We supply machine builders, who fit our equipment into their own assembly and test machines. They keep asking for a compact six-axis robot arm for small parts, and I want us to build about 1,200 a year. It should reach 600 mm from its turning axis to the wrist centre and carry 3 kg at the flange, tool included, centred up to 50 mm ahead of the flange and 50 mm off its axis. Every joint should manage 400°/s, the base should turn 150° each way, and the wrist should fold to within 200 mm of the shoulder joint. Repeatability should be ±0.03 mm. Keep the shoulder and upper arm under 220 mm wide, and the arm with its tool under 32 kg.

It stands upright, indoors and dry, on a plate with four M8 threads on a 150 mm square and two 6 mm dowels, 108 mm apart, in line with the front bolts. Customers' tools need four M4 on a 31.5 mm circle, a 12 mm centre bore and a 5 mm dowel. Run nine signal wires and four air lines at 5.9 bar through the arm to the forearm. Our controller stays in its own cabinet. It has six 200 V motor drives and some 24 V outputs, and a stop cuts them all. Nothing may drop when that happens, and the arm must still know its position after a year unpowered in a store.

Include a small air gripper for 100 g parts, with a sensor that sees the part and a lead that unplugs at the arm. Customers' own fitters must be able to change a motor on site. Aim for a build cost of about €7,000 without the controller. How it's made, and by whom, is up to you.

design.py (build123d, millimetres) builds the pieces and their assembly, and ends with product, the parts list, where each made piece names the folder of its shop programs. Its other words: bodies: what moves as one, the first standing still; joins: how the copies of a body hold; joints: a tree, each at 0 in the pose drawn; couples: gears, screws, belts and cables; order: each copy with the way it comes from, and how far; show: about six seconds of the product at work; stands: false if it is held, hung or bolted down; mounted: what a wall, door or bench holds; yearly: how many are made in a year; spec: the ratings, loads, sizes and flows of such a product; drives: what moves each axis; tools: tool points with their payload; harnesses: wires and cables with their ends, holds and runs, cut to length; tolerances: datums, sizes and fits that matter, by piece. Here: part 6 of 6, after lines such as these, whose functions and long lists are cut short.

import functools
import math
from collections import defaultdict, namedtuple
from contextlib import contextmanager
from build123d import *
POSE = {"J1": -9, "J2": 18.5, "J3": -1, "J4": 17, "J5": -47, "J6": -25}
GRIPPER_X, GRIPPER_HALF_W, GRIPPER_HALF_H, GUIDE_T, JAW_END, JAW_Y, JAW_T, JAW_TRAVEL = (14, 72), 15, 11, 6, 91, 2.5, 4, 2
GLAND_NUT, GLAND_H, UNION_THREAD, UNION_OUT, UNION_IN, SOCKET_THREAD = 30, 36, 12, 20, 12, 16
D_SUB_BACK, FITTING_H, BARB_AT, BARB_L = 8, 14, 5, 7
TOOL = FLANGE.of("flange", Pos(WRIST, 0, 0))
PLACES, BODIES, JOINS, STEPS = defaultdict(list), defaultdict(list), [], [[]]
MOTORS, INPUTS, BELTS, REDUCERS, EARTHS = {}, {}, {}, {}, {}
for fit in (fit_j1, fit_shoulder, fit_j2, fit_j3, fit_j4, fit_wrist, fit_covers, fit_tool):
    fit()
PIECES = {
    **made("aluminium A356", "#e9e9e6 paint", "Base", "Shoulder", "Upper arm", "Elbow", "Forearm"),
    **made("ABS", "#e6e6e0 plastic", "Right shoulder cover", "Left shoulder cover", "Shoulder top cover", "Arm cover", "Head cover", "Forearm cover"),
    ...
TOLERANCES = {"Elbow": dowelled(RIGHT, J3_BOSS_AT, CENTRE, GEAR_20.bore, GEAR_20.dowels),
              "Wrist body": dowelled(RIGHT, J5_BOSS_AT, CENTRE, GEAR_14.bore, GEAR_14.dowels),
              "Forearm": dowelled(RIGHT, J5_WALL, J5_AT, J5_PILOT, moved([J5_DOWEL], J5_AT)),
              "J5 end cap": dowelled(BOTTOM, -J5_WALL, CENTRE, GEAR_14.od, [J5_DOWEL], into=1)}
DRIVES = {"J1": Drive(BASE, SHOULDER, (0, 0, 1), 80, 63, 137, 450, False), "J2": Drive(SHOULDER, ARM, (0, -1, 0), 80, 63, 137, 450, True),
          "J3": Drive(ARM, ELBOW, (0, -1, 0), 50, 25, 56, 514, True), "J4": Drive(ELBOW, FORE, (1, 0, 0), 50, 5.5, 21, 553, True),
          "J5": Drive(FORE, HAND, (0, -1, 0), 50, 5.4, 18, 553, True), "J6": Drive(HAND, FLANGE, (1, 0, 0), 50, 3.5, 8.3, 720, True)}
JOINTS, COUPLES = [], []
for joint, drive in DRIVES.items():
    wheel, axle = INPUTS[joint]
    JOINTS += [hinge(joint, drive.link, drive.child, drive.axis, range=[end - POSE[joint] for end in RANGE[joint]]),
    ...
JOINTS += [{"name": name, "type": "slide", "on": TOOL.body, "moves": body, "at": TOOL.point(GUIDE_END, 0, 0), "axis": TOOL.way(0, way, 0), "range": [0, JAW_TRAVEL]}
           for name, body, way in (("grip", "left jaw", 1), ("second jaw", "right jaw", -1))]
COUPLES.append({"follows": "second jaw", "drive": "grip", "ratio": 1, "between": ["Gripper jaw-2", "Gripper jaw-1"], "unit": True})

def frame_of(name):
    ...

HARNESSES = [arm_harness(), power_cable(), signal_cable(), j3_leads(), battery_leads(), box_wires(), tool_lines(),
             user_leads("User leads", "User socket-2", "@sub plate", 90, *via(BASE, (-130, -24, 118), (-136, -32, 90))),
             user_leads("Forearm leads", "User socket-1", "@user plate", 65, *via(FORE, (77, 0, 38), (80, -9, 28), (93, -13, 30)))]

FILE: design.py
product = {
    "name": "Compact six-axis robot arm",
    "yearly": 1200,
    "pieces": PIECES,
    "bodies": dict(BODIES),
    "joins": JOINS,
    "joints": JOINTS,
    "couples": COUPLES,
    "drives": [*[{"joint": joint, "by": [MOTORS[joint].stator, MOTORS[joint].rotor], "rated": d.rated, "peak": d.peak, "speed": d.speed, "brake": d.brake,
                  **({"with": "J5"} if joint == "J6" else {})} for joint, d in DRIVES.items()],
               {"joint": "grip", "by": ["Gripper body-1", "Gripper jaw-1"], "rated": 11, "peak": 13, "speed": 40}],
    # The ranges are the bare robot's; the controller keeps the tool off the forearm, and the forearm off the base.
    "tools": [{"on": "Tool flange-1", "at": TOOL.point(0, 0, 0), "payload_kg": 3}],
    "tolerances": TOLERANCES,
    "harnesses": HARNESSES,
    "order": STEPS[0],
    "show": [{"move": {**{joint: angle - POSE[joint] for joint, angle in zip(POSE, angles)}, "grip": grip}, "seconds": seconds} for angles, grip, seconds in (
        ((-85, -35, -20, 0, -35, 0), JAW_TRAVEL, 1.2),
        ((-85, -58, -18, 0, -14, 0), JAW_TRAVEL, 0.6),
        ((-85, -58, -18, 0, -14, 0), 0, 0.3),
        ((0, -5, 40, 90, 45, 80), 0, 1.3),
        ((88, -70, 20, 0, -40, -90), 0, 1.4),
        ((88, -70, 20, 0, -40, -90), JAW_TRAVEL, 0.3),
        (POSE.values(), 0, 1.2))],
    "stands": False,
    "mounted": ["Base-1"],
    "spec": {"grams": 27900,
             "flows": [{"of": "air", "bar": 5.9, "in": frame_of("Air union-4").point(0, 0, UNION_OUT - 1), "out": frame_of("Air fitting-2").point(0, 0, FITTING_H - 1)}]},
}
